We supply machine builders, and several of them want a small six-axis collaborative arm to load and unload their machines while people work next to it. We'd make 800 a year. It has to carry 5 kg, tool included, with the load's centre up to 100 mm beyond the tool flange, and reach 919 mm from the base axis to the flange. The first four axes, counted from the base, should do 180°/s and the last two 200°/s. The first axis and the last three need a full turn each way. Repeatability within ±0.05 mm. One person must be able to lift it onto its stand, so 21 kg at most. It'll see dust and coolant splashes: IP54, smooth and easy to wipe.

The stand has a 170 mm square top plate with no hole for a cable. It takes four M8 bolts on a 129 mm circle, with two 6 mm pins on the same circle. Tools fit ISO 9409-1-50-4-M6, with an M8 signal connector beside them. Our cabinet supplies 48 V DC, about 225 W on average. ISO 10218-1 applies: the arm must notice when it touches someone, hold its load when power goes, and stop despite any single fault. People should be able to guide it by hand and see its state from across the cell. Include a vacuum tool for smooth parts up to 1.5 kg, picked from above, reaching at least 180 mm past the flange. Vacuum is 0.6 bar below ambient, through 4 mm hose.

We turn, mill and assemble here, and have the usual suppliers for castings, forgings, mouldings, sheet metal, extrusions, springs, gears, motors, electronics, plating and painting.

## Design

**What the shoulder has to hold**

The worst lasting load is the arm stretched out level, with 5 kg centred 100 mm beyond the flange. I set both long links at 400 mm, with the elbow axis 50 mm off their centre lines. Each link then spans √(400² + 50²) = 403 mm. The flange stands 103.5 mm from the wrist-bend axis, so the load hangs 403 + 403 + 103.5 + 100 = 1010 mm from the shoulder. That is 5 × 9.81 × 1.01 = 50 N m. My estimate of the links' own weight adds about 62 N m, so J2 has to hold 112 N m for as long as the arm stands there. J3 sees about 53 N m, J4 16 N m and J5 12 N m. J1 turns about a vertical axis and holds nothing at rest, but its bearing takes J2's 112 N m as a tilting moment.

The wrist sits 136 mm to one side of the arm. The flange therefore reaches √(909.7² + 136²) = 919.8 mm from the base axis.

**Two drive sizes, six cartridges**

A planetary reducer with one arcminute of play would let the flange wander 0.27 mm at full reach, against an allowed band of 0.1 mm. I take strain wave gears.

One drive size for all six joints would be simplest. The smaller one can't hold J2 or J3. The larger one is about 1 kg heavier in gear, motor and brake, and three of those from J4 outward would add some 20 N m at J2 and overload it. So there are two:

- **J1 to J3:** size 25 gear, 120:1, with a 1.4 N m frameless motor. 1.4 × 120 × 0.75 gives about 125 N m lasting. The gear's peak is 217 N m. 3600 rpm / 120 is 180°/s.
- **J4 to J6:** size 17 gear, 100:1, with a 0.4 N m motor. 0.4 × 100 × 0.7 = 28 N m lasting, 70 N m peak. 3400 rpm / 100 is 204°/s.

The crossed roller output bearings carry 156 and 64 N m of lasting tilt. J1 needs 112 and J4 about 31.

Each drive is a cartridge, built and run on the bench, then pushed into its link from the joint's face and screwed down by its bearing flange. Housing and bearing plate are turned from 6061, because the bearing, gear and stator seats must run true to each other. The hollow shaft is C45, turned and ground. Eight M6 screws on a 50 mm circle join a large output to the next link. At 9 kN each and a friction of 0.15 they hold 8 × 9000 × 0.15 × 0.025 = 270 N m, above the gear's peak.

**Where the drives go**

A large cartridge is 120 mm long from its output face to the rear encoder ring. The upper arm is 81 mm deep, so a drive in either end would stick out. I put J1 and J2 in the shoulder and J3 and J4 in the elbow, and hang the upper arm beside them, screwed to two outputs. It holds only wires.

A wrist whose three axes meet in a point would be easier to program. With cartridges 104 mm long, two drives can't share that point, and it would take a fork or belts. The offset wrist uses the same cartridge three times.

**Hollow links**

The base and five links are A356 sand castings, heat treated, machined at the joints and painted. Die casting loses on shape: the shoulder's column is 89 mm wide inside at its waist, behind an 85 mm bore, so a steel core couldn't be drawn. A sand core breaks out. Milling from solid would cut away most of a large block.

The links' walls are 3.6 mm, and 4.4 mm in the upper arm. At the shoulder's waist J1's peak gives a shear of 217 000 / (2 × 6700 × 3.6) = 4.5 MPa, which is little. The open head above it is the weak place. Twist gathers where the flat of the cover's seat meets its slope, so the wall swells there to 7.2 mm. The stress there, at J2's peak and in fatigue, is still to be worked out before release.

Each link needs an opening to reach its boards or wires. PC-ABS covers with 2.4 mm walls close them, injection moulded because five double-curved shells at 800 a year suit a mould. On all but the wrist's, collars round the screws stand on the casting and set the squeeze of the foam gasket, from 1.5 to 1 mm.

The forearm slips over a turned hub on J4 and is held by eight radial M4 screws, which a two-piece ring hides.

**Keeping splashes out**

A V-ring seals each output against the driven link. J1's pocket faces up, so a lip on the base stands in a groove of the shoulder, and two 4 mm holes drain the pocket. Lip seals keep the gear's grease from motor and brake. O-rings close the base plate, hub, wrist cap and tool flange.

**Wires through turning joints**

Slip rings would allow endless turning, but nobody asks for that. The wires run through a tube of 13 mm bore in each joint and twist. At J1 they lie free for about 225 mm along the axis, held by clips on an 80 mm pillar above and a 50 mm one below. A full turn is 360 / 0.225 = 1600° per metre. Jacketed robot cables are rated for a few hundred; loose, fine-stranded wires bear more, but how much is to be tested. The cable enters the foot sideways through an M16 gland, since the stand's plate is closed. The air hose stays outside in strapped eyes, where it can be changed quickly.

**Stopping beside people**

Each gear carries two strain gauge bridges, so a touch shows as joint torque. Each joint's board has two processors, one reading the motor's encoder and the other the output's. Either can stop the joint. Drive power, brake power and logic come on separate rails. The stop button cuts the first two, so the spring-applied brakes close whatever the processors do. A large brake holds 1.5 × 120 = 180 N m at the joint, a small one 0.4 × 100 = 40 N m. There's one to a joint, and if J2's is worn the arm drops. Before each shift the controller therefore stands the arm upright and pushes against every closed brake with its motor: 1.2 N m in a large drive, which is 144 N m at the joint where J2 needs 112, and 0.3 N m in a small one, 30 N m where J4 needs 16. An arm whose brake slips stays out of work. But a brake that fails between two tests still lets its joint drop, so stopping despite any single fault is missed. The joints that carry weight need a second brake, and room for it.

A lit ring on the wrist shows the state. The flange ring carries the hand-guiding button and the M8 socket.

**The vacuum tool**

A 30 mm cup seals on about 27.6 mm. At 0.6 bar it pulls 60 000 × π/4 × 0.0276² = 36 N, 2.4 times the weight of a 1.5 kg part. With twofold safety and a friction of 0.1, for parts wet with coolant, it bears only 0.1 × (36 / 2 − 14.7) / 1.5 = 0.2 m/s² sideways, so the cup must grow to suit the measured brake stop and have ribs that grip wet metal, and will need wider parts. If the vacuum fails with the power, the part falls: the supply needs a non-return valve, a reservoir sized to the cup's leakage and a release valve that stays shut without power. A 156.5 mm tube puts its lip 208.5 mm beyond the flange.

**Assembly and service**

J1 goes into the shoulder, and the shoulder onto the base. J2, the upper arm, the elbow with J3 and J4, the hub, the forearm with J5, the wrist, J6 and the flange follow. Each bus is threaded and clamped in its cartridge on the bench, except J3's, which has to be threaded in the arm. Covers, tool flange and vacuum tool go on last. The boards of J2, J3, J5 and J6 lie directly under covers. Those of J1 and J4 lie deeper, behind the drives of J2 and J3, and are harder to reach. The supply's plugs lie above the base plate.

**Check against the brief**

- Payload: met at rest in every joint but J2, where it isn't shown. J2 is tightest, with 112 of 125 N m. If the gear gives only 70% efficiency, 118 N m remain, and my estimate of the weights could eat that 5%. The parts are to be weighed and the motor's lasting torque measured warm; if it falls short, J2 needs a longer motor.
- Reach: met, 919.8 mm.
- Speed: 180 and 204°/s from the motors' rated speeds; under full load to be tested.
- Full turns: the joints allow them without the vacuum tool, but the life of the wires is to be tested, above all at J5 and J6, where they lie free for less than 150 mm. Missed with the vacuum tool, because its outside hose would wind round the arm; the controller has to allow less travel then. Does the buyer accept that, or should the hose run inside, where it's slow to change and its life in twist is to be tested?
- Repeatability: to be tested. One step of a 19-bit encoder is 0.011 mm at full reach.
- Mass: my sum comes to about 19 kg with the tool, and that's the figure I specify. It's under 21 kg; to be weighed.
- Stand: met. The foot is 148 mm across, and the gland reaches 84 mm from the centre, within the plate's 85 mm. Four M8 bolts and two 6 mm pins fit on its 129 mm circle. J2's peak pulls hardest along a diagonal, with 217 / 0.129 = 1.7 kN on one bolt; an 8.8 bolt is tightened to about 16 kN.
- Tool flange and connector: met, with four M6 threads and a 6 mm pin hole on a 50 mm circle, a 63 mm boss, a 31.5 mm recess and the M8 socket in the ring beside them.
- IP54, average power, ISO 10218-1, hand guiding and the light's visibility: to be tested, once three things have changed. The single brakes are one: with them, stopping despite any single fault is missed. Oil in the coolant swells the gaskets' EPDM foam, so they have to be NBR. The hand-guiding button has one contact, which can stick: it has to become a three-position enabling switch with two, and needs an emergency stop in reach. Coolant can also crack PC-ABS and the light's PC, so both are to be soaked in it under load.
- Easy to wipe: met on the links' smooth skins, missed at the hose, its straps and the grooves over the cover screws. Flush plugs have to fill the grooves. These differ in depth and curve and are open at the side, so the plugs' shapes and their hold are to be worked out; the hose waits for the buyer's answer.
- Holding without power: met at rest in the joints, missed at the cup. Braking from full speed is to be tested.
- Vacuum tool: reach met, 208.5 mm; grip met at rest by calculation, missed in fast moves and stops, for which the larger cup is to be sized from the measured brake stop and tested on wet parts.

There are no hard stops. The controller keeps the ranges and keeps the links off each other. Where they fold they could crush a hand, so there it also slows them, and stops them at a lower joint torque. Both limits are to be set by measuring the squeeze, and until that's harmless nobody works beside the arm. The corners of the shoulder's opening are the first place I'd put strain gauges.

The model below doesn't have the stored vacuum, the larger cup, the groove plugs, the second brakes, the NBR gaskets or the enabling switch with its emergency stop. Without these, a worked-out stress at the shoulder's corners, a squeeze measured as harmless and an answer about the hose I won't release it.

design.py (build123d, millimetres) builds the pieces and their assembly, and ends with product, the parts list, where each made piece names the folder of its shop programs. Its other words: bodies: what moves as one, the first standing still; joins: how the copies of a body hold; joints: a tree, each at 0 in the pose drawn; couples: gears, screws, belts and cables; cables: drawn only; order: each copy with the way it comes from, and how far; show: about six seconds of the product at work; stands: false if it is held, hung or bolted down; mounted: what a wall, door or bench holds; yearly: how many are made in a year; spec: the ratings, loads, sizes and flows of such a product; drives: what moves each axis; tools: tool points with their payload; harnesses: wires and cables with their ends, holds and runs, cut to length. Part 1 of 3:

FILE: design.py
"""Six-axis collaborative arm, 5 kg at 919 mm, with a suction tool."""

import math
from bisect import bisect
from functools import cache
from itertools import accumulate
from types import SimpleNamespace

from build123d import *


# ---------------------------------------------------------------- axes and pose
SHOULDER_HEIGHT, UPPER_ARM, ELBOW_CRANK, FOREARM, WRIST_OFFSET, FLANGE_REACH = 328, 400, 50, 400, 136, 103.5
BASE_TURN, SHOULDER_ANGLE, ELBOW_ANGLE, TOOL_TURN = 205, 52, 69.5, 75

# ---------------------------------------------------------------- skin; in each link Z runs along it and Y along its bending axis
SEAM = 0.8
EDGE_BREAK = 0.3  # a chamfer mill takes this off the castings' square cut edges at seams and foot, before they are painted
GASKET_SHEET, GASKET = 1.5, 1  # soft closed-cell EPDM foam, free and squeezed
WALL, ARM_WALL, COVER_WALL = 3.6, 4.4, 2.4  # walls of castings and covers
CORNER_WALL, CORNER_R, CORNER_TAPER = 2 * WALL, 8, 22  # the shoulder's wall swells inward round both corners of its cover's seat
J1_HEIGHT, J1_R = 108, 54
J1_FACE = J1_HEIGHT - SHOULDER_HEIGHT
J2_FACE, J2_R = -56, 55
J3_FACE, J3_R = -50, 53
J4_FACE, J5_FACE, J6_FACE, WRIST_R = 187, 62, 68, 44.5
NECK = [(-240, 55.3, 55.3), (J1_FACE, J1_R, J1_R), (-160, 50, 50), (-105, 48, 48), (-55, 51, 50), (-10, 52, 51)]  # z, half sizes in x and y
HEAD_R, HEAD_END, HEAD_EDGE = 55.5, 55.5, 39
ARM_PARTING, ARM_OUTSIDE, ARM_INSIDE, ARM_BEND, ARM_EDGE = -104, -141, -60, 205, 40
ARM_WIDTH = [(-20, 61), (0, 61), (50, 56), (110, 49.5), (200, 48), (275, 48), (345, 54), (403, 58), (430, 58)]  # along the arm, half width
ELBOW_BEND, ELBOW_R, ELBOW_END, ELBOW_EDGE = 130, 54.5, 52, 32
ELBOW_NECK = [(-90, 43, 44), (ELBOW_BEND - J4_FACE, WRIST_R, WRIST_R), (-45, 45, 44.7), (0, 48, 45), (70, 49.5, 45), (145, 50, 45)]  # from the bend, half sizes
FOREARM_TUBE = [(-225, 45.3), (-201, WRIST_R), (-130, 42), (-60, 40.7), (0, 40.5)]  # z, radius
FOREARM_END, FOREARM_EDGE = -84, 35
WRIST_BARREL = [(-90, 39), (-80, 40), (-77, 40.8), (-73, 42.7), (-68, 43.5), (-30, 44.7), (28, 45.6), (J6_FACE, WRIST_R), (90, 44)]  # z, radius
WRIST_TOP, WRIST_BLEND = -82, 26


# ---------------------------------------------------------------- sculpted bodies
def through(rows):
    """A smooth curve through rows (place, size, ...) that never overshoots them."""
    places = [r[0] for r in rows]
    rates = [[(v - u) / (b[0] - a[0]) for u, v in zip(a[1:], b[1:])] for a, b in zip(rows, rows[1:])]
    slopes = [rates[0], *([2 * p * q / (p + q) if p * q > 0 else 0 for p, q in zip(a, b)] for a, b in zip(rates, rates[1:])), rates[-1]]

    def sizes(s):
        k = min(max(bisect(places, s) - 1, 0), len(rows) - 2)
        h = places[k + 1] - places[k]
        t = min(max((s - places[k]) / h, 0), 1)
        return [a + (b - a) * t * t * (3 - 2 * t) + h * t * (1 - t) * (p * (1 - t) - q * t) for a, b, p, q in zip(rows[k][1:], rows[k + 1][1:], slopes[k], slopes[k + 1])]

    return sizes


def ease(s, s0, a, s1, b):
    t = min(max((s - s0) / (s1 - s0), 0), 1)
    return a + (b - a) * t * t * (3 - 2 * t)


def rounded(side, end, edge):
    """Distance from a barrel whose end has an edge radius."""
    return math.hypot(max(side + edge, 0), max(end + edge, 0)) + min(max(side, end) + edge, 0) - edge


def outward(form, x, y, z):
    d = form(x, y, z)
    n = (form(x + 0.01, y, z) - d, form(x, y + 0.01, z) - d, form(x, y, z + 0.01) - d)
    return [v / (math.hypot(*n) or 1) for v in n]


def blended(first, second, radius, *p):
    """Distance from two forms joined by a fillet."""
    a, b = radius - first(*p), radius - second(*p)
    if min(a, b) > 0:
        c = min(sum(u * v for u, v in zip(outward(first, *p), outward(second, *p))), 0.9999)
        if a > c * b and b > c * a:
            return radius - math.sqrt((a * a + b * b - 2 * a * b * c) / (1 - c * c))
    return radius - max(a, b)


def cranked(x, run, length):
    """(off, along) a centre line that runs straight, then bends by the elbow's crank within length and ends there."""
    if run < 0:
        return abs(x), run
    radius = (length**2 + ELBOW_CRANK**2) / (2 * ELBOW_CRANK)
    turn, end = math.atan2(run, radius - x), math.asin(length / radius)
    return (abs(math.hypot(radius - x, run) - radius) if turn < end else math.hypot(x - ELBOW_CRANK, run - length)), radius * min(turn, end)


neck, arm_width, elbow_neck, forearm_tube, wrist_barrel = map(through, (NECK, ARM_WIDTH, ELBOW_NECK, FOREARM_TUBE, WRIST_BARREL))


def shoulder_form(x, y, z):
    def column(x, y, z):
        a, b = neck(z)
        return (math.hypot(x / a, y / b, max(z + 10, 0) / 40) - 1) * b

    def head(x, y, z):
        return rounded(math.hypot(x, z) - ease(y, J2_FACE, J2_R, 10, HEAD_R), y - HEAD_END, HEAD_EDGE)

    return blended(column, head, ease(y, -50, 5, 20, 80), x, y, z)


def arm_form(x, y, z):
    def bar(x, y, z):
        off, along = cranked(math.hypot(x, z) if z < 0 else x, max(z, 0) - ARM_BEND, UPPER_ARM - ARM_BEND)
        depth = (ARM_INSIDE if y > ARM_PARTING else ARM_OUTSIDE) - ARM_PARTING
        return math.hypot(max(off - arm_width(along + ARM_BEND)[0] + ARM_EDGE, 0), (y - ARM_PARTING) / depth * ARM_EDGE) - ARM_EDGE

    def barrel(x, y, z):
        off, root, face, r = (math.hypot(x, z), ARM_WIDTH[0][1], J2_FACE, J2_R) if z < ARM_BEND else (math.hypot(x - ELBOW_CRANK, z - UPPER_ARM), ARM_WIDTH[-1][1], J3_FACE, J3_R)
        return off - ease(y, ARM_PARTING, root, face + 8, r - 0.2)

    return bar(x, y, z) if y < ARM_PARTING else blended(bar, barrel, ease(y, -90, 40, ARM_INSIDE, 3 if z < ARM_BEND else 8), x, y, z)


def elbow_form(x, y, z):
    def tube(x, y, z):
        off, along = cranked(x, ELBOW_BEND - z, ELBOW_BEND)
        a, b = elbow_neck(along)
        return (math.hypot(off / a, y / b) - 1) * b

    def head(x, y, z):
        return rounded(math.hypot(x - ELBOW_CRANK, z) - ELBOW_R + (ELBOW_R - J3_R) * (math.hypot(y, 5) - 5) / (-J3_FACE - 5), y - ELBOW_END, ELBOW_EDGE)

    return blended(tube, head, ease(y, -45, 4, 15, 70), x, y, z)


def forearm_form(x, y, z):
    def tube(x, y, z):
        return math.hypot(x, y, max(z, 0)) - forearm_tube(z)[0]

    def barrel(x, y, z):
        return rounded(math.hypot(x, z) - ease(y, FOREARM_END, WRIST_R - 1.1, 5, WRIST_R), FOREARM_END - y, FOREARM_EDGE)

    return blended(tube, barrel, ease(y, -30, 28, 40, 18), x, y, z)


def wrist_form(x, y, z):
    def barrel(x, y, z):
        return math.hypot(x, y) - wrist_barrel(max(z, -68))[0]

    def branch(x, y, z):
        return math.hypot(x, z, max(y, 0)) - WRIST_R

    return blended(barrel, branch, ease(z, -20, WRIST_BLEND, 40, 21), x, y, z) + wrist_barrel(max(z, -68))[0] - wrist_barrel(z)[0]


def wrist_closed(x, y, z):
    """The wrist, rounded off beyond the seat of its cover."""
    return rounded(wrist_form(x, y, z), (y - z) / math.sqrt(2) - 36, 19)


# Where the sections of each loft stand: x of their middle, then y and z on the inside of the bend and on the outside.
SECTIONS = {
    shoulder_form: [*((0, -56, z, 56, z) for z in (-232, -200, -168, -136)), (0, -56, -106, 56, -104), (0, -56, -82, 60, -72), (0, -56, -68, 62, -38), (0, -56, -62, 62, -2),
                    (0, -56, -60, 52, 34), (0, -56, -60, 24, 58), (0, -56, -60, -10, 60), (0, -57, -60, -40, 60), (0, -60, -60, -60, 60), (0, -68, -60, -68, 60)],
    arm_form: [(0, -46, 60, -46, -62), (0, -53, 60, -53, -62), (0, -56, 60, -72, -62), (0, -57, 60, -100, -62), (0, -57, 60, -128, -54), (0, -57, 60, -142, -28), (0, -57, 61, -142, 4),
               (0, -57, 65, -142, 38), (0, -57, 80, -142, 72), *((0, -57, z, -142, z) for z in (108, 146, 184, 222)), (4, -57, 258, -142, 260), (10, -54, 292, -142, 298), (22, -52, 320, -142, 336),
               (36, -51, 334, -142, 372), (46, -51, 339, -142, 404), (50, -51, 339, -142, 432), (50, -51, 339, -126, 454), (50, -51, 339, -98, 460), (50, -50, 339, -68, 460), (50, -47, 339, -47, 460), (50, -40, 339, -40, 460)],
    elbow_form: [(0, -50, 199, 50, 199), (0, -50, 172, 50, 172), (0, -50, 144, 50, 142), (1, -50, 116, 50, 110), (6, -50, 90, 52, 78), (16, -50, 72, 54, 46), (30, -50, 62, 56, 12),
                 (43, -50, 59, 54, -22), (50, -50, 59, 34, -50), (50, -50, 59, 2, -58), (50, -51, 59, -30, -58), (50, -54, 59, -54, -58), (50, -64, 59, -64, -58)],
    forearm_form: [*((0, 50, z, -50, z) for z in (-212, -182, -152, -122, -94)), (0, 56, -76, -50, -72), (0, 60, -68, -52, -56), (0, 60, -64, -64, -44), (0, 60, -63, -82, -28), (0, 60, -63, -88, -4),
                   (0, 60, -63, -82, 22), (0, 60, -63, -62, 44), (0, 60, -63, -32, 48), (0, 60, -63, 0, 48), (0, 61, -63, 32, 48), (0, 64, -63, 60, 48), (0, 74, -63, 74, 48)],
    wrist_closed: [(0, -66, 80, 50, 80), (0, -66, 70, 50, 64), (0, -67, 67, 50, 40), (0, -67, 66, 50, 12), (0, -67, 66, 42, -16), (0, -67, 66, 24, -44), (0, -67, 66, 2, -66), (0, -67, 66, -22, -76),
                   (0, -67, 66, -38, -74), (0, -67, 66, -43, -70), (0, -67, 66, -47, -64), (0, -68, 66, -56, -52), (0, -72, 66, -70, -48), (0, -84, 66, -84, -48)],
    wrist_form: [(0, -50, -58, 50, 42), (0, -50, -61, 50, 10), (0, -50, -63, 50, -22), (0, -50, -65, 50, -48), (0, -50, -67, 50, -63), *((0, -50, z, 50, z) for z in (-70, -74, -78, -82, -88))],
}


def outline(form, x, y0, z0, y1, z1, count=48):
    """Points on the skin round one section."""
    points = []
    for turn in (math.tau * (k / count + 1 / 3) for k in range(count)):
        line = [(x, 50 * math.sin(turn)), ((y0 + y1) / 2, (y0 - y1) / 2 * math.cos(turn)), ((z0 + z1) / 2, (z0 - z1) / 2 * math.cos(turn))]
        inside, outside = 0, 0.5
        while form(*(m + r * outside for m, r in line)) < 0:
            inside, outside = outside, outside + 0.1
        for _ in range(13):
            t = (inside + outside) / 2
            inside, outside = (t, outside) if form(*(m + r * t for m, r in line)) < 0 else (inside, t)
        points.append([m + r * t for m, r in line])
    return points


@cache
def sections(form):
    """Sections at even steps along the skin: points, each with the way outward there."""
    rows = SECTIONS[form]
    count = 4 * max(len(rows), 20)
    for _ in range(3):
        rows = [rows[0], *([u + (v - u) * t for u, v in zip(a, b)] for a, b in zip(rows, rows[1:]) for t in (0.25, 0.75)), rows[-1]]
    lines = []
    for line in zip(*(outline(form, *row) for row in rows)):
        run = [0, *accumulate(math.dist(a, b) + 0.5 for a, b in zip(line, line[1:]))]
        curve = through([(s, *p) for s, p in zip(run, line)])
        lines.append([curve(run[-1] * k / count) for k in (0, 0.2, 0.5, *range(1, count), count - 0.5, count - 0.2, count)])
    return [[(Vector(p), Vector(outward(form, *p))) for p in points] for points in zip(*lines)]


@cache
def sculpted(form, wall=0):
    """The link's outer body, or with a wall the room inside it. wall: a thickness, or a function of the place on the skin."""
    wires = []
    for k, skin in enumerate(sections(form)):
        points, half = [p - n * (wall(p) if callable(wall) else wall) for p, n in skin], len(skin) // 2
        if k in (0, len(sections(form)) - 1):
            a, b, c = (p for p, _ in skin[:: len(skin) // 3])
            points = [p.project_to_plane(Plane(a, z_dir=(b - a).cross(c - a))) for p in points]
        loop = points * 2
        ways = [((loop[i + 1] - loop[i - 1]) * 8 - loop[i + 2] + loop[i - 2]) / 12 for i in (0, half, 0)]
        wires.append(Wire([Edge.make_spline(loop[i * half : (i + 1) * half + 1], ways[i : i + 2], parameters=list(range(half + 1)), scale=False) for i in (0, 1)]))
    return Solid.make_loft(wires)


# ---------------------------------------------------------------- features
COARSE = {2.5: 0.45, 3: 0.5, 4: 0.7, 5: 0.8, 6: 1, 8: 1.25}
CLEAR = {2.5: 2.9, 3: 3.4, 4: 4.5, 6: 6.6, 8: 9}
PLAY = 0.03  # off each spigot
BOND = 0.02  # film of retaining compound
ON_BASE = (Align.CENTER, Align.CENTER, Align.MIN)


def polar(r, angle):
    return r * math.cos(math.radians(angle)), r * math.sin(math.radians(angle))


def circle_of(count, d, start=0):
    return [polar(d / 2, start + 360 * k / count) for k in range(count)]


def broken(profile):
    """Corners (r, z) or (r, z, chamfer) as a plain outline."""
    points = []
    for before, corner, after in zip([profile[-1], *profile], profile, [*profile[1:], profile[0]]):
        if len(corner) == 2:
            points.append(corner)
        else:
            points += [tuple(c + (o - c) * corner[2] / math.dist(corner[:2], other[:2]) for c, o in zip(corner[:2], other)) for other in (before, after)]
    return points


def section(profile):
    return Face(Wire.make_polygon([(r, 0, z) for r, z in broken(profile)]))


def annulus(bore, d, z0, z1):
    return section([(bore / 2, z0), (d / 2, z0), (d / 2, z1), (bore / 2, z1)])


def groove(d, front, rear):
    return annulus(d, 2 * d, front, rear)


def turned(profile, cove=0):
    """cove: a radius in the profile's second corner."""
    face = section(profile)
    if cove:
        face = face.fillet_2d(cove, face.vertices().sort_by_distance((profile[1][0], 0, profile[1][1]))[:1])
    return Solid.revolve(face, 360, Axis.Z)


def rod(d, z0, z1, x=0, y=0):
    return Solid.make_cylinder(d / 2, abs(z1 - z0), Plane((x, y, min(z0, z1))))


def block(x0, x1, y0, y1, z0, z1):
    return Solid.make_box(x1 - x0, y1 - y0, z1 - z0, Plane((x0, y0, z0)))


def tongue(d, length, z0, z1, draft=0):
    """A slot's shape from the origin along X, wider by its draft at z1."""
    def outline(r, z):
        a, b, c, e = (0, r, z), (0, -r, z), (length, -r, z), (length, r, z)
        return Wire([Edge.make_three_point_arc(a, (-r, 0, z), b), Edge.make_line(b, c), Edge.make_three_point_arc(c, (length + r, 0, z), e), Edge.make_line(e, a)])

    if not draft:
        return Solid.extrude(Face(outline(d / 2, z0)), (0, 0, z1 - z0))
    return Solid.make_loft([outline(d / 2, z0), outline(d / 2 + abs(z1 - z0) * math.tan(math.radians(draft)), z1)], ruled=True)


def holes(plane, spots, top, d, depth, kind="drill", through=False, head=None, pitch=None, sink=0, runout=3):
    """Like holes that go down into a plane from the height top. kind: drill, ream or tap; head: a counterbore's diameter and depth; sink: a countersink's diameter;
    runout: pitches drilled past a blind thread."""
    pitch = pitch or COARSE.get(d)
    core = round(d - pitch, 2) if kind == "tap" else d - 0.2 if kind == "ream" else d
    drilled = depth if through or kind == "drill" else depth + (runout * pitch if kind == "tap" else 1)
    return SimpleNamespace(plane=plane, spots=spots, top=top, d=d, depth=depth, kind=kind, through=through, head=head, pitch=pitch, core=core, drilled=drilled, sink=sink)


def drillings(sets):
    tools = []
    for h in sets:
        mouth = [(h.head[0] / 2, 3), (h.head[0] / 2, -h.head[1]), (h.d / 2, -h.head[1])] if h.head else [(h.sink / 2 + 0.2, 0.2), (h.d / 2, (h.d - h.sink) / 2)] if h.sink else [(h.d / 2, 0.2)]
        tip = [(h.core / 2, -h.depth), (h.core / 2, -h.drilled)] if h.drilled > h.depth else []
        end = h.depth + 0.2 * h.through
        tool = turned([(0, mouth[0][1]), *mouth, (h.d / 2, -end), *tip, (0, -max(end, h.drilled))])
        tools += [h.plane.location * Pos(x, y, h.top) * tool for x, y in h.spots]
    return tools


def facing(origin, way, x_dir=(1, 0, 0)):
    return Plane(origin, x_dir=x_dir, z_dir=way)


def radial(angle, z):
    return facing((0, 0, z), (*polar(1, angle), 0), (0, 0, 1))


UP, DOWN = Plane.XY, facing((0, 0, 0), (0, 0, -1))

# ---------------------------------------------------------------- drive cartridges
# Z is the joint's axis, from the seat of the bearing flange toward the driven link.
PILOT_D, PILOT_LENGTH = 26, 5.5
DOWEL_D, DOWEL_LENGTH, DOWEL_HEAD = 4, 10, 3.5  # a diamond pin, set in retaining compound; it enters after the pilot and only clocks
SEAT_PIN, SEAT_PIN_DEPTH = 8, 5
BEARING_BORE, BEARING_D, BEARING_WIDTH = SHAFT_BEARING = 25, 37, 7  # 6805
TUBE_END, TUBE_BEARING_D, TUBE_BEARING_WIDTH = TUBE_BEARING = 15, 21, 4  # 6702
SEAL_D, SEAL_WIDTH = 32, 4  # a lip seal 25 x 32, and one on the shaft's nose, shut the gear's grease in
SHAFT_END, FLAT_DEPTH, ROTOR_BORE, RING_BORE, BEARING_BOSS = 24, 0.5, 27, 23, 43
TUBE_BORE, TUBE_COLLAR, GROMMET_BORE, GROMMET_SLEEVE, GROMMET_RIM = 13, 18.4, 11.5, 4, 1.4
SPLINE_RECESS, SPLINE_PILOT = 4, 3
TIE, TIE_LENGTH, TIE_THREAD, TIE_NOTCH = 3, 25, 6, 6  # the gear's screws come from the motor's side, and end far behind the bearing's race
SENSOR_R, SENSOR_SOCKET = 10.8, (2.9, 8, 4.3)  # JST SH, 6 pins, sunk in the pilot
LEAD_D, LEAD_R, LEAD_ANGLE = 2, 4.6, 50  # the eye that grips the sensor's lead in the tube's mouth
BRAKE_WIDTH, BRAKE_HUB_D, BRAKE_HUB_FLATS, BRAKE_LEAD_Y = 12, 29, 27, -6.1
PILLAR, PILLAR_STUD, PILLAR_THREAD, BOARD, BOARD_HOLE, LEAD_NOTCH = 18, 8, 8, 1.6, 16.4, 15
ENCODER_D, ENCODER_DISC, ENCODER_HUB, READER_R = 29, 1.8, 6.5, 11.3
ENCODER_GAP = 1.3  # one ring on each side of the board, set by a gauge 0.4 off its reader


def cartridge(**sizes):
    j = SimpleNamespace(**sizes)
    j.mount_circle, j.flange_d = j.d + j.mount + 4, j.d + 2 * j.mount + 7
    j.pocket_d, j.tie_circle = j.flange_d + 1.4, j.d - 6.5
    j.race, j.race_depth = (j.boss + j.output - 2) / 2, j.roller / math.sqrt(2)
    j.cup_rear, j.boss_rear = j.boss - j.cup, j.boss - 4
    j.spline_front, j.spline_rear = j.cup_rear + j.teeth, j.cup_rear - SPLINE_RECESS
    j.floor, j.tie_seat = j.spline_rear - 9.5, j.spline_front + TIE_THREAD - TIE_LENGTH
    j.stack_front = j.floor + j.nest - 0.5 - j.end_turns
    j.stack_rear = j.stack_front - j.stack
    j.rear_bearing = j.stack_rear - j.end_turns - 0.5 + j.nest
    j.housing_end = j.rear_bearing - 6.5
    j.back = j.housing_end - 3
    j.brake_end = j.back - BRAKE_WIDTH
    j.board = j.back - PILLAR
    j.board_d, j.lead_r = j.d - 2, j.d / 2 - 4.5
    j.shaft_front, j.shaft_rear = j.boss_rear - 1, j.board + ENCODER_GAP + ENCODER_DISC + 0.7
    j.tube_front, j.tube_rear = j.output + PILOT_LENGTH + 1.5, j.board - BOARD - ENCODER_GAP - ENCODER_HUB
    j.mount_spots, j.tie_spots = circle_of(j.mounts, j.mount_circle, 180 / j.mounts), circle_of(j.ties, j.tie_circle, 180 / j.ties)
    j.output_spots, j.dowel_spots, j.pin_spots = circle_of(8, j.output_circle, 22.5), circle_of(1, j.output_circle), circle_of(1, j.mount_circle, 180)
    j.pillar_spots, j.brake_spots = circle_of(3, j.pillar_circle, 180), circle_of(3, j.brake_d - 5.5, 30)
    return j


# rated: the motor's lasting torque through a gear of 70 to 75% efficiency; peak: the long cup's limit for starting and stopping; tilt: the lasting moment on its bearing.
# nest: how far the end turns reach past the bearings' bosses; race_d, roller: pitch circle and size of the crossed rollers; gear_seat: the wave generator's bore.
LARGE = cartridge(name="Large", gear=25, ratio=120, rpm=3600, d=85, flange=6, output=28, race_d=70, roller=5, cup_d=62.5, cup=32, boss=16, teeth=10, mounts=16, mount=3, pin=3,
                  recess_d=68, boss_d=34, gear_seat=24, nose=22, nose_seal=28, shaft_bore=18, tube_seat=16.5, tube_body=16,
                  ties=18, pillar_circle=76, screw=6, output_circle=50, stator_d=69, rotor_d=44, stack=23, end_turns=4, nest=3, brake_d=66, bundle=4,
                  motor=1.4, amps=9.5, gauge=16, brake=1.5, rated=125, peak=217, tilt=156)
SMALL = cartridge(name="Small", gear=17, ratio=100, rpm=3400, d=66, flange=5, output=22, race_d=52, roller=4, cup_d=43, cup=24, boss=12, teeth=7, mounts=6, mount=4, pin=4,
                  recess_d=49, boss_d=27, gear_seat=20, nose=18, nose_seal=24, shaft_bore=16, tube_seat=15.5, tube_body=15,
                  ties=12, pillar_circle=56.5, screw=4, output_circle=36, stator_d=50, rotor_d=33, stack=12, end_turns=3.5, nest=0, brake_d=48, bundle=2.8,
                  motor=0.4, amps=2.7, gauge=22, brake=0.4, rated=28, peak=70, tilt=64)

# The large boards' transistors give their heat through a pad and this extrusion to the motor housing: y, and height over the bearing plate
HEAT_LEG, HEAT_SHELF, HEAT_ENDS, HEAT_SPOTS = 14.5, (23.5, 30.5), (-17, 15), [(-7.5, 36.2), (7.5, 36.2)]
GAP_PAD_SHEET, GAP_PAD = 1.5, 1.2  # free and squeezed
HEAT_BRIDGE = [(33.5, 0), (38.5, 0), (38.5, HEAT_LEG), (33, HEAT_LEG), *((y, PILLAR - GAP_PAD) for y in HEAT_SHELF[::-1]), (HEAT_SHELF[0], BRAKE_WIDTH + 0.5), (33.5, BRAKE_WIDTH + 0.5)]


def housing_profile(j, stock=0):
    """stock: on the gear's pilot and seat."""
    r, front, top, pilot = j.d / 2 - 0.3, j.spline_rear + stock, j.spline_rear + SPLINE_PILOT, j.recess_d / 2 - 0.005 + stock
    return [(14, top), (pilot, top, 0.4), (pilot, front), (r, front, 0.5), (r, j.housing_end, 0.5), (j.stator_d / 2, j.housing_end, 0.5),
            (j.stator_d / 2, j.stack_front), (j.stator_d / 2 - 0.8, j.stack_front), (j.stator_d / 2 - 0.8, j.floor), (BEARING_D / 2, j.floor, 0.5), (BEARING_D / 2, j.floor + BEARING_WIDTH),
            (SEAL_D / 2, j.floor + BEARING_WIDTH, 0.4), (SEAL_D / 2, top - 1), (14, top - 1)]


def housing_waist(j):
    """Diameter and ends of the relief behind the flange, on which the heads of the gear's screws bear."""
    return j.stator_d + 3, j.tie_seat, j.housing_end + 11


def tie_notches(j):
    """Where the gear's screws and their key pass the housing's rear ring and the bearing plate; the two beside the motor's leads open along their slot."""
    return [Pos(x, y) * Rot(0, 0, math.degrees(math.atan2(y, x)) if 0 < k < j.ties - 1 else 0) for k, (x, y) in enumerate(j.tie_spots)]


def housing_nest(j):
    """Bore, diameter and ends of the room for the front end turns."""
    return BEARING_BOSS, j.stator_d - 1.8, j.floor, j.floor + j.nest


def housing_holes(j):
    return [holes(UP, j.tie_spots, j.spline_rear, CLEAR[TIE], j.spline_rear - j.tie_seat, through=True), holes(DOWN, j.pillar_spots, -j.housing_end, 3, 7, "tap"),
            *[holes(DOWN, [(x, -y) for x, y in HEAT_SPOTS], -j.housing_end, 2.5, 6, "tap")] * (j is LARGE)]


def make_motor_housing(j):
    with BuildPart() as housing:
        revolve(section(housing_profile(j)), Axis.Z)
        revolve(groove(*housing_waist(j)), Axis.Z, mode=Mode.SUBTRACT)
        if j.nest:
            revolve(annulus(*housing_nest(j)), Axis.Z, mode=Mode.SUBTRACT)
        add([at * tongue(TIE_NOTCH, 10, j.back, j.floor) for at in tie_notches(j)], mode=Mode.SUBTRACT)
        add(drillings(housing_holes(j)), mode=Mode.SUBTRACT)
    return housing.part


def plate_profile(j):
    r, spigot, floor = j.d / 2 - 0.3, j.stator_d / 2 - 0.01, j.rear_bearing - BEARING_WIDTH - 1
    boss = BEARING_BOSS / 2 if j.nest else spigot - 0.5
    return [(BEARING_D / 2, j.rear_bearing, 0.5), (boss, j.rear_bearing, 0.3), (boss, j.housing_end + 2.5), (spigot, j.housing_end + 2.5, 0.3),
            (spigot, j.housing_end), (r, j.housing_end, 0.3), (r, j.back, 0.5), (16, j.back), (16, floor), (BEARING_D / 2, floor)]


def plate_holes(j):
    return [holes(UP, j.pillar_spots, j.housing_end, CLEAR[3], 3, through=True), *[holes(UP, HEAT_SPOTS, j.housing_end, CLEAR[2.5], 3, through=True)] * (j is LARGE),
            holes(UP, j.brake_spots, top := j.housing_end + 2.5 if j.nest else j.rear_bearing, 2.5, top - j.back, "tap", through=True)]


def lead_slot(j):
    """Width of the slot for the stator's lead outlet, and the radius at which its round end is centred."""
    return 10, j.stator_d / 2 + 0.5


def make_bearing_plate(j):
    width, r = lead_slot(j)
    with BuildPart() as plate:
        revolve(section(plate_profile(j)), Axis.Z)
        add(Pos(r, 0) * tongue(width, 20, j.back, j.rear_bearing), mode=Mode.SUBTRACT)
        add([at * tongue(TIE_NOTCH, 10, j.back, j.floor) for at in tie_notches(j)], mode=Mode.SUBTRACT)
        add(drillings(plate_holes(j)), mode=Mode.SUBTRACT)
    return plate.part


HEAT_HOLES = holes(DOWN, [(x, -y) for x, y in HEAT_SPOTS], HEAT_LEG, CLEAR[2.5], HEAT_LEG, through=True, head=(5, 2))  # the sunk heads stay 3 mm from the board


def make_heat_bridge():
    with BuildPart() as bridge:
        with BuildSketch(Plane.YZ.offset(HEAT_ENDS[0])):
            Polygon(*((y, -h) for y, h in HEAT_BRIDGE), align=None)
        extrude(amount=HEAT_ENDS[1] - HEAT_ENDS[0], dir=(1, 0, 0))
        add(drillings([HEAT_HOLES]), mode=Mode.SUBTRACT)
    return bridge.part


def make_gap_pad():
    with BuildPart() as pad:
        with Locations((HEAT_ENDS[0], HEAT_SHELF[0])):
            Box(HEAT_ENDS[1] - HEAT_ENDS[0], HEAT_SHELF[1] - HEAT_SHELF[0], GAP_PAD_SHEET, align=Align.MIN)
    return pad.part


def shaft_flats(j):
    """For wave generator and brake: distance from the axis, and ends."""
    return [(j.gear_seat / 2 - FLAT_DEPTH, j.cup_rear, j.spline_front), (SHAFT_END / 2 - FLAT_DEPTH, j.brake_end + 1.1, j.back - 0.5)]


def shaft_seats(j):
    """What is ground in one setting, as diameter and ends: the nose for its seal, the wave generator's seat and both k5 journals."""
    return [(j.nose, j.spline_front, j.shaft_front), (j.gear_seat + 0.01, j.cup_rear, j.spline_front), (BEARING_BORE + 0.01, j.floor, j.cup_rear), (BEARING_BORE + 0.01, j.back - 0.5, j.rear_bearing)]


def shaft_profile(j, stock=0):
    nose, gear, journal, _ = (d / 2 + stock for d, _, _ in shaft_seats(j))
    end, seat, ring, bearing = SHAFT_END / 2 - BOND, ROTOR_BORE / 2 - BOND, RING_BORE / 2 - BOND / 2, TUBE_BEARING_D / 2 - 0.005 - stock
    (_, encoder, brake), floor, shoulder = shaft_flats(j)[1], j.shaft_rear + TUBE_BEARING_WIDTH, TUBE_BEARING_D / 2 - 0.8
    bore, lead_in = j.shaft_bore / 2, (BEARING_BORE - j.gear_seat) / 5
    return [(bore, j.shaft_front), (nose, j.shaft_front, 0.6), (nose, j.spline_front), (gear, j.spline_front, 0.4), (gear, j.cup_rear), (journal, j.cup_rear, lead_in), (journal, j.floor),
            (14.3, j.floor), (14.3, j.stack_front), (seat, j.stack_front), (seat, j.rear_bearing, 0.3), (journal, j.rear_bearing), (journal, brake, 0.4), (end, brake), (end, encoder, 0.2),
            (ring, encoder), (ring, j.shaft_rear, 0.3), (bearing, j.shaft_rear, 0.3), (bearing, floor), (shoulder, floor), (shoulder, floor + 1), (bore, floor + 1)]


def make_motor_shaft(j):
    with BuildPart() as shaft:
        revolve(section(shaft_profile(j)), Axis.Z)
        add([block(flat, 15, -10, 10, *ends) for flat, *ends in shaft_flats(j)], mode=Mode.SUBTRACT)
    return shaft.part


def tube_profile(j):
    """Its rear end slides in the bearing inside the motor shaft."""
    seat, end, journal = j.tube_seat / 2 + 0.025, TUBE_END / 2 - 0.01, j.shaft_rear + TUBE_BEARING_WIDTH + 2
    return [(TUBE_BORE / 2, j.tube_front), (TUBE_COLLAR / 2, j.tube_front), (TUBE_COLLAR / 2, j.tube_front - 1.5), (seat, j.tube_front - 1.5), (seat, j.output - 6), (j.tube_body / 2, j.output - 8),
            (j.tube_body / 2, journal + 1), (end, journal), (end, j.tube_rear, 0.4), (TUBE_BORE / 2, j.tube_rear)]


def make_cable_tube(j):
    with BuildPart() as tube:
        revolve(section(tube_profile(j)), Axis.Z)
    return tube.part


# Sockets on the drive boards; "tube" takes the bus that crosses the joint, "link" the one that goes on within the link.
PORTS = {"Large": {"tube": (-28, 15), "link": (-12, 20), "tube power": (-18, 30), "link power": (0, 35), "motor": (-2, -36), "brake": (31, 17), "torque": (-30, -12)},
         "Small": {"tube": (-19.5, 14), "link": (-7.5, 22.5), "motor": (-3, -26.2), "brake": (23, 12.5), "torque": (-21.3, -11.5), "light": (22, -12)}}


def make_drive_board(j):
    with BuildPart() as board:
        with BuildSketch():
            Circle(j.board_d / 2)
            Circle(BOARD_HOLE / 2, mode=Mode.SUBTRACT)
            with Locations((j.lead_r + 7, 0)):
                RectangleRounded(20, LEAD_NOTCH, 2, mode=Mode.SUBTRACT)
            with Locations(j.pillar_spots):
                Circle(1.6, mode=Mode.SUBTRACT)
        extrude(amount=BOARD)
    return board.part


def make_round(profile, sets=(), flat=None):
    """A bought part of revolution, with its holes, and the flat of its bore that mates with a shaft's."""
    with BuildPart() as part:
        revolve(section(profile), Axis.Z)
        if sets:
            add(drillings(sets), mode=Mode.SUBTRACT)
        if flat:
            add(block(flat[0] + PLAY, flat[0] + 1, -4, 4, *flat[1:]))
    return part.part


def make_ring(bore, d, z0, z1):
    return make_round([(bore / 2, z0), (d / 2, z0), (d / 2, z1), (bore / 2, z1)])


def tie_threads(j):
    return holes(DOWN, j.tie_spots, -j.spline_front, TIE, TIE_THREAD + 1, "tap")


def make_output_bearing_outer(j):
    """Its collar centres it in the link and carries the circular spline; the notch takes the seat's pin."""
    r, race, deep = (j.d - PLAY) / 2, j.race_d / 2 + 0.05, j.race_depth
    with BuildPart() as ring:
        revolve(section([(race, j.spline_front), (r, j.spline_front, 0.5), (r, 0), (j.flange_d / 2, 0), (j.flange_d / 2, j.flange, 0.5), (r, j.flange), (r, j.output - 2, 0.5), (race, j.output - 2),
                         (race, j.race + deep), (race + deep, j.race), (race, j.race - deep)]), Axis.Z)
        add(drillings([holes(UP, j.mount_spots, j.flange, CLEAR[j.mount], j.flange, through=True), tie_threads(j)]), mode=Mode.SUBTRACT)
        with PolarLocations(j.mount_circle / 2 - 0.3, 1, 180):
            add(tongue(j.pin + PLAY, 10, 0, j.flange), mode=Mode.SUBTRACT)
    return ring.part


def output_threads(j):
    return holes(UP, j.output_spots, j.output, j.screw, j.screw + 4, "tap", through=True)


def make_output_bearing_inner(j):
    """It carries the row of rollers, which lies as deep in it as in the outer ring."""
    race, deep = j.race_d / 2, j.race_depth
    return make_round([(PILOT_D / 2, j.boss), (race, j.boss), (race, j.race - deep), (race + deep, j.race), (race, j.race + deep), (race, j.output, 0.5), (PILOT_D / 2, j.output)],
                      [output_threads(j), holes(UP, j.dowel_spots, j.output, DOWEL_D + 0.01, DOWEL_LENGTH - DOWEL_HEAD)])


def make_circular_spline(j):
    r, bore, recess = j.d / 2 - 0.2, j.cup_d / 2 + 0.1, j.recess_d / 2
    return make_round([(bore, j.spline_front), (r, j.spline_front), (r, j.spline_rear, 0.5), (recess, j.spline_rear, 0.3), (recess, j.cup_rear), (bore, j.cup_rear)],
                      [holes(UP, j.tie_spots, j.spline_front, CLEAR[TIE], j.teeth + SPLINE_RECESS, through=True)])


def sensor_outlet(j, z, open_side=0):
    """The sensor's foil, up to the height z where it crosses the boss, then potted through the pilot, and its socket."""
    (thick, wide, high), floor, top = SENSOR_SOCKET, j.boss - 1.5, j.output + PILOT_LENGTH
    return [block(SENSOR_R - 0.8, j.boss_d / 2 + 1, -1.8, 1.8, floor, z), block(SENSOR_R - 0.8, SENSOR_R + 0.8, -1.8, 1.8, floor, top - high),
            block(SENSOR_R - thick / 2, SENSOR_R + thick / 2 + open_side, -wide / 2, wide / 2, top - high, top)]


def make_flexspline(j):
    """It comes fast in the bearing's inner ring. A collar behind its boss holds the seal of the shaft's nose."""
    r, boss, pilot, top, collar = j.cup_d / 2, j.boss_d / 2, (PILOT_D - 0.02) / 2, j.output + PILOT_LENGTH, j.boss_rear - SEAL_WIDTH - 0.5
    with BuildPart() as cup:
        revolve(section([(r - 0.7, j.cup_rear), (r, j.cup_rear), (r, j.boss - 1.5, 0.6), (boss, j.boss - 1.5), (boss, j.boss), (pilot, j.boss), (pilot, top, 0.6), (j.tube_seat / 2, top, 0.4),
                         (j.tube_seat / 2, j.boss_rear), (j.nose_seal / 2, j.boss_rear), (j.nose_seal / 2, collar, 0.4), (boss, collar), (boss, j.boss - 2.2), (r - 0.7, j.boss - 2.2)]), Axis.Z)
        add(sensor_outlet(j, j.boss, open_side=2), mode=Mode.SUBTRACT)
    return cup.part


def make_torque_sensor(j):
    """Two strain gauge bridges, each with its own amplifier and supply pins, on a foil on the cup's floor."""
    (thick, wide, _), floor, top = SENSOR_SOCKET, j.boss - 1.5, j.output + PILOT_LENGTH
    with BuildPart() as sensor:
        revolve(annulus(j.boss_d + 1, j.cup_d - 3, floor, floor + 0.8), Axis.Z)
        add(sensor_outlet(j, floor + 0.8))
        with Locations((SENSOR_R, 0, top)):
            Box(thick - 0.8, wide - 0.8, 5, mode=Mode.SUBTRACT)
    return sensor.part


def make_wave_generator(j):
    r, bore, rear, front = j.cup_d / 2 - 0.75, j.gear_seat / 2, j.cup_rear, j.spline_front
    return make_round([(bore, rear), (r - 5, rear), (r - 5, rear + 2), (r - 1.5, rear + 2), (r - 1.5, rear), (r, rear), (r, front), (r - 1.5, front), (r - 1.5, front - 2), (r - 5, front - 2),
                       (r - 5, front), (bore, front)], flat=shaft_flats(j)[0])


def make_stator(j):
    r, bore, front, rear = j.stator_d / 2 - BOND, j.rotor_d / 2 + 0.5, j.stack_front + j.end_turns, j.stack_rear - j.end_turns
    with BuildPart() as stator:
        revolve(section([(bore, j.stack_front), (bore + 1, j.stack_front), (bore + 1, front, 1), (r - 1.3, front, 1), (r - 1.3, j.stack_front), (r, j.stack_front), (r, j.stack_rear),
                         (r - 1.3, j.stack_rear), (r - 1.3, rear, 1), (bore + 1, rear, 1), (bore + 1, j.stack_rear), (bore, j.stack_rear)]), Axis.Z)
        add([block(r - 3.4, r - 1.5, -2.5, 2.5, j.back + 0.3, rear + 1), block(r - 2, j.lead_r + 2, -3.8, 3.8, j.back + 0.3, j.housing_end - 0.3)])  # potted lead outlet
    return stator.part


def make_brake(j):
    r, slot = j.brake_d / 2, j.brake_d / 2 - 5
    with BuildPart() as brake:
        revolve(section([(15, j.back), (r, j.back), (r, j.back - 1.5), (r - 0.6, j.back - 1.5), (r - 0.6, j.back - 3.7), (r, j.back - 3.7), (r, j.brake_end, 0.4), (15, j.brake_end),
                         (15, j.back - 3.7), (slot, j.back - 3.7), (slot, j.back - 1.5), (15, j.back - 1.5)]), Axis.Z)
        add(block(r - 2, j.lead_r + 2, BRAKE_LEAD_Y - 1.3, BRAKE_LEAD_Y + 1.3, j.back - 9, j.back - 5))  # lead outlet
        add(drillings([holes(UP, j.brake_spots, j.back, CLEAR[2.5], BRAKE_WIDTH, through=True)]), mode=Mode.SUBTRACT)
    return brake.part


def brake_drive(play=0):
    """The hub's section: four flats, along which the disc finds its own place."""
    with BuildSketch(mode=Mode.PRIVATE) as drive:
        Circle((BRAKE_HUB_D + play) / 2)
        Rectangle(BRAKE_HUB_FLATS + play, BRAKE_HUB_FLATS + play, mode=Mode.INTERSECT)
    return drive.sketch


def make_brake_hub(j):
    (flat, _, front), length = shaft_flats(j)[1], 10
    with BuildPart() as hub:
        extrude(Pos(0, 0, front) * brake_drive(), -length)
        add(rod(SHAFT_END, front - length, front) - block(flat + PLAY, 15, -10, 10, front - length, front), mode=Mode.SUBTRACT)
    return hub.part


def make_brake_disc(j):
    with BuildPart() as disc:
        add(rod(j.brake_d - 11, j.back - 3.6, j.back - 1.6))
        extrude(Pos(0, 0, j.back) * brake_drive(0.06), -BRAKE_WIDTH, mode=Mode.SUBTRACT)
    return disc.part


def make_v_ring(j):
    """Drawn free: it stretches over the bearing, and its lip presses on the driven link."""
    r, bore = j.d / 2, 0.489 * j.d
    return make_round([(bore, j.output - 6.5), (r + 3.5, j.output - 6.5), (r + 3.5, j.output - 3.5), (r + 1.8, j.output - 3.2), (r + 5.2, j.output - 0.1), (r + 4.4, j.output + 0.6), (r, j.output - 3), (bore, j.output - 3)])


def make_bearing(bore, d, width, outer):
    """One ring of a thin ball bearing; the outer one carries the row of balls."""
    land, ball = round(bore / 2 + (d - bore) * 0.16, 1), (d - bore) / 7.5
    track = Pos(0, 0, width / 2) * Solid.make_torus((bore + d) / 4, ball - 0.02 * outer)
    with BuildPart() as ring:
        revolve(section([(land + 0.25, 0), (d / 2, 0, width / 25), (d / 2, width, width / 25), (land + 0.25, width)]) if outer else annulus(bore, 2 * land, 0, width), Axis.Z)
        add(track, mode=Mode.ADD if outer else Mode.SUBTRACT)
    return ring.part


def make_seal(bore, d):
    lip, r = bore / 2, d / 2 + 0.02
    return make_round([(lip + 0.6, 0), (r, 0), (r, SEAL_WIDTH, 0.3), (r - 1.2, SEAL_WIDTH), (r - 1.2, 1), (lip + 1.4, 1), (lip + 1, 3.6), (lip, 3.2)])


def make_motor_encoder_ring():
    bore = TUBE_END / 2 + 0.5
    return make_round([(bore, 0), (ENCODER_D / 2, 0), (ENCODER_D / 2, ENCODER_DISC), (13, ENCODER_DISC), (13, 5.3), (RING_BORE / 2, 5.3, 0.3), (RING_BORE / 2, ENCODER_DISC), (bore, ENCODER_DISC)])


ENCODER_THREAD = holes(radial(0, 4.2), [(0, 0)], 11, 3, 4, "tap", through=True)  # for a nylon-tipped set screw


def make_output_encoder_ring():
    hub = ENCODER_THREAD.top
    return make_round([(TUBE_END / 2, 0, 0.3), (ENCODER_D / 2, 0), (ENCODER_D / 2, ENCODER_DISC), (hub, ENCODER_DISC), (hub, ENCODER_HUB, 0.5), (TUBE_END / 2, ENCODER_HUB)], [ENCODER_THREAD])


def grommet_profile():
    bore, sleeve, rim = GROMMET_BORE / 2, TUBE_BORE / 2 + 0.2, TUBE_END / 2 - 0.1
    return [(bore, -GROMMET_SLEEVE), (sleeve, -GROMMET_SLEEVE, 0.4), (sleeve, 0), (rim, 0), (rim, GROMMET_RIM, 0.4), (bore, GROMMET_RIM, 0.7)]


def make_grommet():
    return make_round(grommet_profile())


def make_lead_grommet():
    """Drawn free. It is slipped over the threaded wires; the tube shuts its slit, and the eye then grips the torque sensor's lead."""
    with BuildPart() as grommet:
        revolve(section(grommet_profile()), Axis.Z)
        add(rod(LEAD_D + 2, -GROMMET_SLEEVE + 0.5, GROMMET_RIM, LEAD_R))
        add([rod(LEAD_D, -GROMMET_SLEEVE, GROMMET_RIM, LEAD_R), block(0, TUBE_END, -0.3, 0.3, -GROMMET_SLEEVE, GROMMET_RIM)], mode=Mode.SUBTRACT)
    return grommet.part


def make_pillar(length, stud):
    """Hexagon pillar M3, male and female."""
    with BuildPart() as pillar:
        with BuildSketch():
            RegularPolygon(2.75, 6, major_radius=False, rotation=30)
        extrude(amount=length)
        add(rod(3, -stud, 0))
        add(rod(3, max(length - PILLAR_THREAD, 0.5), length), mode=Mode.SUBTRACT)
    return pillar.part


def make_screw(standard):
    kind, size = standard.split()
    d, length = map(float, size.lstrip("M").split("x"))
    r, high = {"ISO4762": (0.75 * d + 0.5 - 0.125 * (d < 3), d), "ISO7380": (0.95 * d, 0.55 * d), "ISO10642": (1.12 * d, 0), "ISO4026": (d / 2, 0), "TAPPING": (0.95 * d, 0.8 * d)}[kind]
    head = {"ISO4762": [(d / 2, 0), (r, 0), (r, high, d / 10)], "ISO10642": [(d / 2, d / 2 - r), (r, 0)],
            "ISO4026": [(r, 0)]}.get(kind, [(d / 2, 0), (r, 0), (r, high / 4), (0.8 * r, 0.7 * high), (r / 2, high)])
    with BuildPart() as screw:
        revolve(section([(0, -length), (d / 2, -length, d / 9), *head, (0, high)]), Axis.Z)
        with BuildSketch(Plane.XY.offset(high)):
            RegularPolygon({2.5: 2, 3: 2.5, 4: 3, 6: 5}[d] / 2 if kind == "ISO4762" else d / 4 if kind == "ISO4026" else d / 3, 6, major_radius=False)
        extrude(amount=-0.45 * d, mode=Mode.SUBTRACT)
    return screw.part


def make_dowel(d, length):
    return make_round([(0, 0), (d / 2, 0, d / 10), (d / 2, length, d / 10), (0, length)])


def make_diamond_pin():
    """Its two lands face along Y."""
    with BuildPart() as pin:
        Cylinder(DOWEL_D / 2, DOWEL_LENGTH, align=ON_BASE)
        chamfer(pin.edges().filter_by(GeomType.CIRCLE), 0.4)
        with BuildSketch(Plane.XY.offset(DOWEL_LENGTH)):
            Circle(DOWEL_D)
            Polygon((1.5, 0), (0, 3.2), (-1.5, 0), (0, -3.2), align=None, mode=Mode.SUBTRACT)
        extrude(amount=-DOWEL_HEAD, mode=Mode.SUBTRACT)
    return pin.part


# ---------------------------------------------------------------- where the cartridges sit in the links
ARM_SEAT, J4_SEAT, J5_SEAT, J6_SEAT, SEAT_RING = -68, 164, 52, 40, 8


def seat(j, plane, face, pad):
    """The end of a link that holds a cartridge. face: the seam's height over the seat; pad: diameter and depth of the metal behind it."""
    bores = [(j.pocket_d, 0)] * (face > 0) + [(j.d, -pad[1] - 0.5)]
    return SimpleNamespace(size=j, plane=plane, face=face, top=max(face, 0), spigot=j.flange_d * (face < 0), pad=pad, bores=bores, back=None,
                           holes=[holes(plane, j.mount_spots, 0, j.mount, SEAT_RING if j is SMALL else 7.5, "tap", through=j is SMALL), holes(plane, j.pin_spots, 0, j.pin - 0.02, SEAT_PIN_DEPTH, "ream")])


def output_holes(j, plane, floor):
    return [holes(plane, j.output_spots, 0, CLEAR[j.screw], floor, through=True), holes(plane, j.dowel_spots, 0, round(DOWEL_D + 0.03, 2), floor, "ream", through=True)]


def socket(j, plane, face, floor, pad, lip=(0, 0)):
    """The end of a link that is screwed to an output; its plane lies on the output's face and looks at the cartridge. lip: diameter and height of a rim that stands over the seam."""
    back = (j.output_circle + 1.5 * j.screw + 2.4, -floor) if pad[1] > floor else None
    return SimpleNamespace(size=j, plane=plane, face=face, top=face + lip[1], spigot=lip[0], pad=pad, floor=floor, bores=[(j.pocket_d, 0), (PILOT_D, -pad[1] - 0.5)], back=back, holes=output_holes(j, plane, floor))


SEATS = [seat(LARGE, facing((0, 0, J1_FACE), (0, 0, -1), (0, -1, 0)), 0, (130, 13)),
         seat(LARGE, facing((0, ARM_SEAT, 0), (0, -1, 0), (0, 0, 1)), ARM_SEAT - J2_FACE, (130, 18)),
         seat(LARGE, facing((ELBOW_CRANK, ARM_SEAT, 0), (0, -1, 0), (0, 0, -1)), ARM_SEAT - J3_FACE, (130, 24)),
         seat(SMALL, facing((0, 0, J4_SEAT), (0, 0, 1), (-1, 0, 0)), J4_FACE - J4_SEAT, (110, SEAT_RING)),
         seat(SMALL, facing((0, J5_SEAT, 0), (0, 1, 0), (0, 0, 1)), J5_FACE - J5_SEAT, (120, SEAT_RING)),
         seat(SMALL, facing((0, 0, J6_SEAT), (0, 0, 1), (0, 1, 0)), J6_FACE - J6_SEAT, (87, SEAT_RING))]
ARM_DECK, ARM_OUTPUT, SMALL_FLOOR = ARM_PARTING + 0.5, ARM_SEAT - LARGE.output, 6
# A lip of the base stands in a groove of the shoulder, so that what runs down the column drips off outside J1's seam
BASE_LIP, LIP_GROOVE_D, LIP_GROOVE_WIDTH, LIP_GROOVE_DEPTH = (102.6, 3.2), 101, 2.5, 3
SOCKETS = [socket(LARGE, facing((0, 0, J1_HEIGHT - LARGE.output), (0, 0, 1)), LARGE.output - SEAM, 8, (130, 9.5), BASE_LIP),
           socket(LARGE, facing((0, ARM_OUTPUT, 0), (0, 1, 0)), J2_FACE - SEAM - ARM_OUTPUT, ARM_OUTPUT - ARM_DECK, (108, ARM_OUTPUT - ARM_DECK)),
           socket(LARGE, facing((ELBOW_CRANK, ARM_OUTPUT, UPPER_ARM), (0, 1, 0)), J3_FACE - SEAM - ARM_OUTPUT, ARM_OUTPUT - ARM_DECK, (108, ARM_OUTPUT - ARM_DECK)),
           socket(SMALL, facing((0, 0, J4_SEAT + SMALL.output - FOREARM), (0, 0, -1)), 0, SMALL_FLOOR, (0, 0)),
           socket(SMALL, facing((0, J5_SEAT + SMALL.output - WRIST_OFFSET, 0), (0, -1, 0)), J5_SEAT + SMALL.output - J5_FACE - SEAM, SMALL_FLOOR, (110, 7.5)),
           socket(SMALL, facing((0, 0, J6_SEAT + SMALL.output), (0, 0, -1)), 0, SMALL_FLOOR, (0, 0))]

# The forearm's root slips over a hub on J4; the blue ring hides its screws. The O-ring lies on a smaller step, and passes their holes untouched
HUB_D, HUB_SEAL_D, HUB_STEP, HUB_END = 72, 70, 13.5, 19
ROOT_D, BAND_WIDTH, HUB_COLLAR = 84, 12, J4_FACE + SEAM - J4_SEAT - SMALL.output
ROOT_Z = J4_FACE + SEAM - FOREARM
ROOT_SCREWS, BAND_SCREWS = [22.5 + 45 * k for k in range(8)], (90, 270)
ROOT = SimpleNamespace(plane=facing((0, 0, ROOT_Z), (0, 0, -1)), face=-BAND_WIDTH, top=0, spigot=ROOT_D, pad=(110, 18), bores=[(HUB_D, HUB_COLLAR - HUB_STEP - 0.5), (HUB_SEAL_D, -18.5)], back=None, holes=[])
ROOT_HOLES = [*(holes(radial(a, ROOT_Z + BAND_WIDTH / 2), [(0, 0)], ROOT_D / 2, 4.2, 6.5, through=True, sink=9.6) for a in ROOT_SCREWS),
              *(holes(radial(a, ROOT_Z + BAND_WIDTH / 2), [(0, 0)], ROOT_D / 2, 3, 6.5, "tap", through=True) for a in BAND_SCREWS)]


def bore_profile(end):
    points, top = [(0, end.top + 30), (66, end.top + 30), (66, end.face)], end.top
    if end.spigot:
        points += [(end.spigot / 2, end.face), (end.spigot / 2, top)]
    for d, floor in end.bores:
        points, top = [*points, (d / 2, top, 0.5), (d / 2, floor)], floor
    if end.back:
        points[-1:] = [(PILOT_D / 2, end.back[1]), (end.back[0] / 2, end.back[1]), (end.back[0] / 2, top)]
    return [*points, (0, top)]


# ---------------------------------------------------------------- links and covers
SCREW_INSET, BOSS_D, GROOVE_D, COVER_FOOT = 5, 9, 6.6, 3
STOP_D, GASKET_HOLE, GASKET_EYE = 5.4, 5.6, 12.2  # a collar round each screw stands on the casting and sets the squeeze; the gasket passes inside it


def opening(form, plane, slope, screws, bridge=None):
    """A cover's seat: flat in its plane, and rising at 45 degrees from X = slope. Each screw stands at the rim, on a line from (x, z) at an angle from the link's X toward its Z."""
    places = []
    for x, z, angle in screws:
        p, step = Vector(x, plane.origin.Y, z), Vector(polar(0.1, angle)[0], 0, polar(0.1, angle)[1])
        while form(*p) < -SCREW_INSET:
            p += step
        at, out = plane.to_local_coords(p), plane.to_local_coords(p + Vector(outward(form, *p)))
        places.append(Pos(round(at.X, 1), round(at.Y, 1)) * Rot(0, 0, math.degrees(math.atan2(out.Y - at.Y, out.X - at.X))))
    return SimpleNamespace(form=form, plane=plane, slope=slope, rim=places, bridge=bridge, screws=places + [Pos(bridge, 0)] if bridge else places)


SHOULDER_LID = opening(shoulder_form, facing((0, 19, 0), (0, 1, 0), (0, 0, -1)), 57, [(0, 0, a) for a in (38, 142, -13, 193)] + [(0, -47, a) for a in (0, 180)])
ARM_LID = opening(arm_form, facing((0, ARM_DECK, 0), (0, -1, 0), (ELBOW_CRANK, 0, UPPER_ARM)), 500,
                  [(0, z, a) for z in (0, 103, 222) for a in (0, 180)] + [(22, 334, -18), (22, 334, 166), (ELBOW_CRANK, UPPER_ARM, 140), (ELBOW_CRANK, UPPER_ARM, 10)])
ELBOW_LID = opening(elbow_form, facing((ELBOW_CRANK, 18, 0), (0, 1, 0), (-1, 0, math.sqrt(3))), 54, [(ELBOW_CRANK, 0, -20), (ELBOW_CRANK, 0, -100), (28, 39, 30), (28, 39, 210)])
FOREARM_LID = opening(forearm_form, facing((0, -19, 0), (0, -1, 0), (0, 0, -1)), 89, [(0, 0, a) for a in (90, 210, 330)], bridge=82)
WRIST_LID = opening(wrist_form, facing((0, 0, 41.5), (0, 0, -1), (0, -1, 0)), -60, [])
ARM_WINDOWS, ARM_CLIPS, WINDOW = [(0, 92), (0, 182), (8, 272)], [(0, 154), (1, 244)], (34, 34)  # core windows and cable clips on the upper arm's deck
CLIP_SCREW, DECK = 8, 4
FOREARM_CLIP = (FOREARM_LID.bridge, 22)  # on the bridge under the forearm's cover
WRIST_LUGS, WRIST_LUG_Z, WRIST_LUG, WRIST_DECK = [(13, -31), (-13, -31)], -45, 5.5, -76
# The wrist cover's four screws lie under its cap, two in lugs and two in pillars on J6, on either side of the gasket's middle
WRIST_SCREWS = [(x, y, WRIST_LUG_Z) for x, y in WRIST_LUGS] + [(-y, x, J6_SEAT + SMALL.board - BOARD - PILLAR) for x, y in SMALL.pillar_spots[1:]]


def beyond(lid, lift=0):
    """All on the cover's side of the seat, in the seat's plane."""
    foot = lid.slope - lift * (math.sqrt(2) - 1)
    return Solid.extrude(Face(Wire.make_polygon([(x, -150, z) for x, z in ((-150, lift), (foot, lift), (foot + 200, lift + 200), (-150, lift + 200))])), (0, 300, 0))


def bosses(lid, d, z0, z1, bridge_end=50):
    return [at * tongue(d, 14, z0, z1) for at in lid.rim] + ([block(lid.bridge - d / 2, lid.bridge + d / 2, -50, bridge_end, z0, z1)] if lid.bridge else [])


def lid_holes(lid):
    if lid is WRIST_LID:
        return [holes(DOWN, [(x, -y) for x, y in WRIST_LUGS], -WRIST_LUG_Z, 3, WRIST_LUG, "tap", through=True)]
    clips = [holes(facing((0, ARM_DECK, 0), (0, -1, 0)), [(x + CLIP_SCREW, z) for x, z in ARM_CLIPS], 0, 3, DECK, "tap", through=True)]
    return [holes(lid.plane, [tuple(at.position)[:2] for at in lid.screws] + [FOREARM_CLIP] * (lid is FOREARM_LID), 0, 3, 7, "tap"), *clips * (lid is ARM_LID)]


def arm_pads():
    """The deck that closes the upper arm's section, and its solid ends."""
    heading = math.degrees(2 * math.atan2(ELBOW_CRANK, UPPER_ARM - ARM_BEND))
    return [block(-80, 130, -160, ARM_DECK + DECK, -80, 480), block(-80, 80, -160, 0, -80, 38), Pos(ELBOW_CRANK, 0, UPPER_ARM) * Rot(0, heading, 0) * block(-80, 80, -160, 0, -38, 80)]


LINKS = {"Shoulder": SimpleNamespace(form=shoulder_form, lid=SHOULDER_LID, ends=SEATS[:2], pads=[]),
         "Upper arm": SimpleNamespace(form=arm_form, lid=ARM_LID, ends=SOCKETS[1:3], pads=arm_pads()),
         "Elbow": SimpleNamespace(form=elbow_form, lid=ELBOW_LID, ends=SEATS[2:4], pads=[]),
         "Forearm": SimpleNamespace(form=forearm_form, lid=FOREARM_LID, ends=[SEATS[4], ROOT], pads=[]),
         "Wrist": SimpleNamespace(form=wrist_closed, lid=WRIST_LID, ends=[SEATS[5], SOCKETS[4]],
                                  pads=[Pos(x, y) * Rot(0, 0, math.degrees(math.atan2(y, x))) * tongue(BOSS_D, 24, WRIST_LUG_Z - 1.5, WRIST_LUG_Z + WRIST_LUG) for x, y in WRIST_LUGS])}


def shoulder_wall(p):
    """Thickest where the flat of the cover's seat meets its slope."""
    at = SHOULDER_LID.plane.to_local_coords(p)
    return ease(math.hypot(at.X - SHOULDER_LID.slope, at.Z), CORNER_R, CORNER_WALL, CORNER_R + CORNER_TAPER, WALL)


def room(link):
    """What the sand core leaves hollow."""
    hollow = sculpted(link.form, {shoulder_form: shoulder_wall, arm_form: ARM_WALL}.get(link.form, WALL))
    for pad in [*link.pads, *(end.plane.location * rod(end.pad[0], -end.pad[1], end.top + 25) for end in link.ends)]:
        hollow -= pad
    if link.lid.rim:
        hollow -= [link.lid.plane.location * boss for boss in bosses(link.lid, BOSS_D, -11, 6)]
    return max(hollow.solids(), key=lambda s: s.volume)


def windows(z0, z1, draft=0):
    return [facing((x, ARM_DECK, z), (0, -1, 0), (0, 0, 1)).location * tongue(*WINDOW, z0, z1, draft) for x, z in ARM_WINDOWS]


def make_link(link, cuts=()):
    with BuildPart() as casting:
        add(sculpted(link.form))
        for end in link.ends:
            if end.spigot:
                add(end.plane.location * rod(end.spigot + 2, end.face + 1, end.top + 1))
        add(room(link), mode=Mode.SUBTRACT)
        add(link.lid.plane.location * beyond(link.lid), mode=Mode.SUBTRACT)
        for end in link.ends:
            add(end.plane.location * turned(bore_profile(end)), mode=Mode.SUBTRACT)
        add([*drillings([*lid_holes(link.lid), *(h for end in link.ends for h in end.holes)]), *cuts], mode=Mode.SUBTRACT)
    return casting.part


def make_shoulder():
    ring = annulus(LIP_GROOVE_D - LIP_GROOVE_WIDTH, LIP_GROOVE_D + LIP_GROOVE_WIDTH, J1_FACE - 1, J1_FACE + LIP_GROOVE_DEPTH)
    return make_link(LINKS["Shoulder"], [Solid.revolve(ring, 360, Axis.Z)])
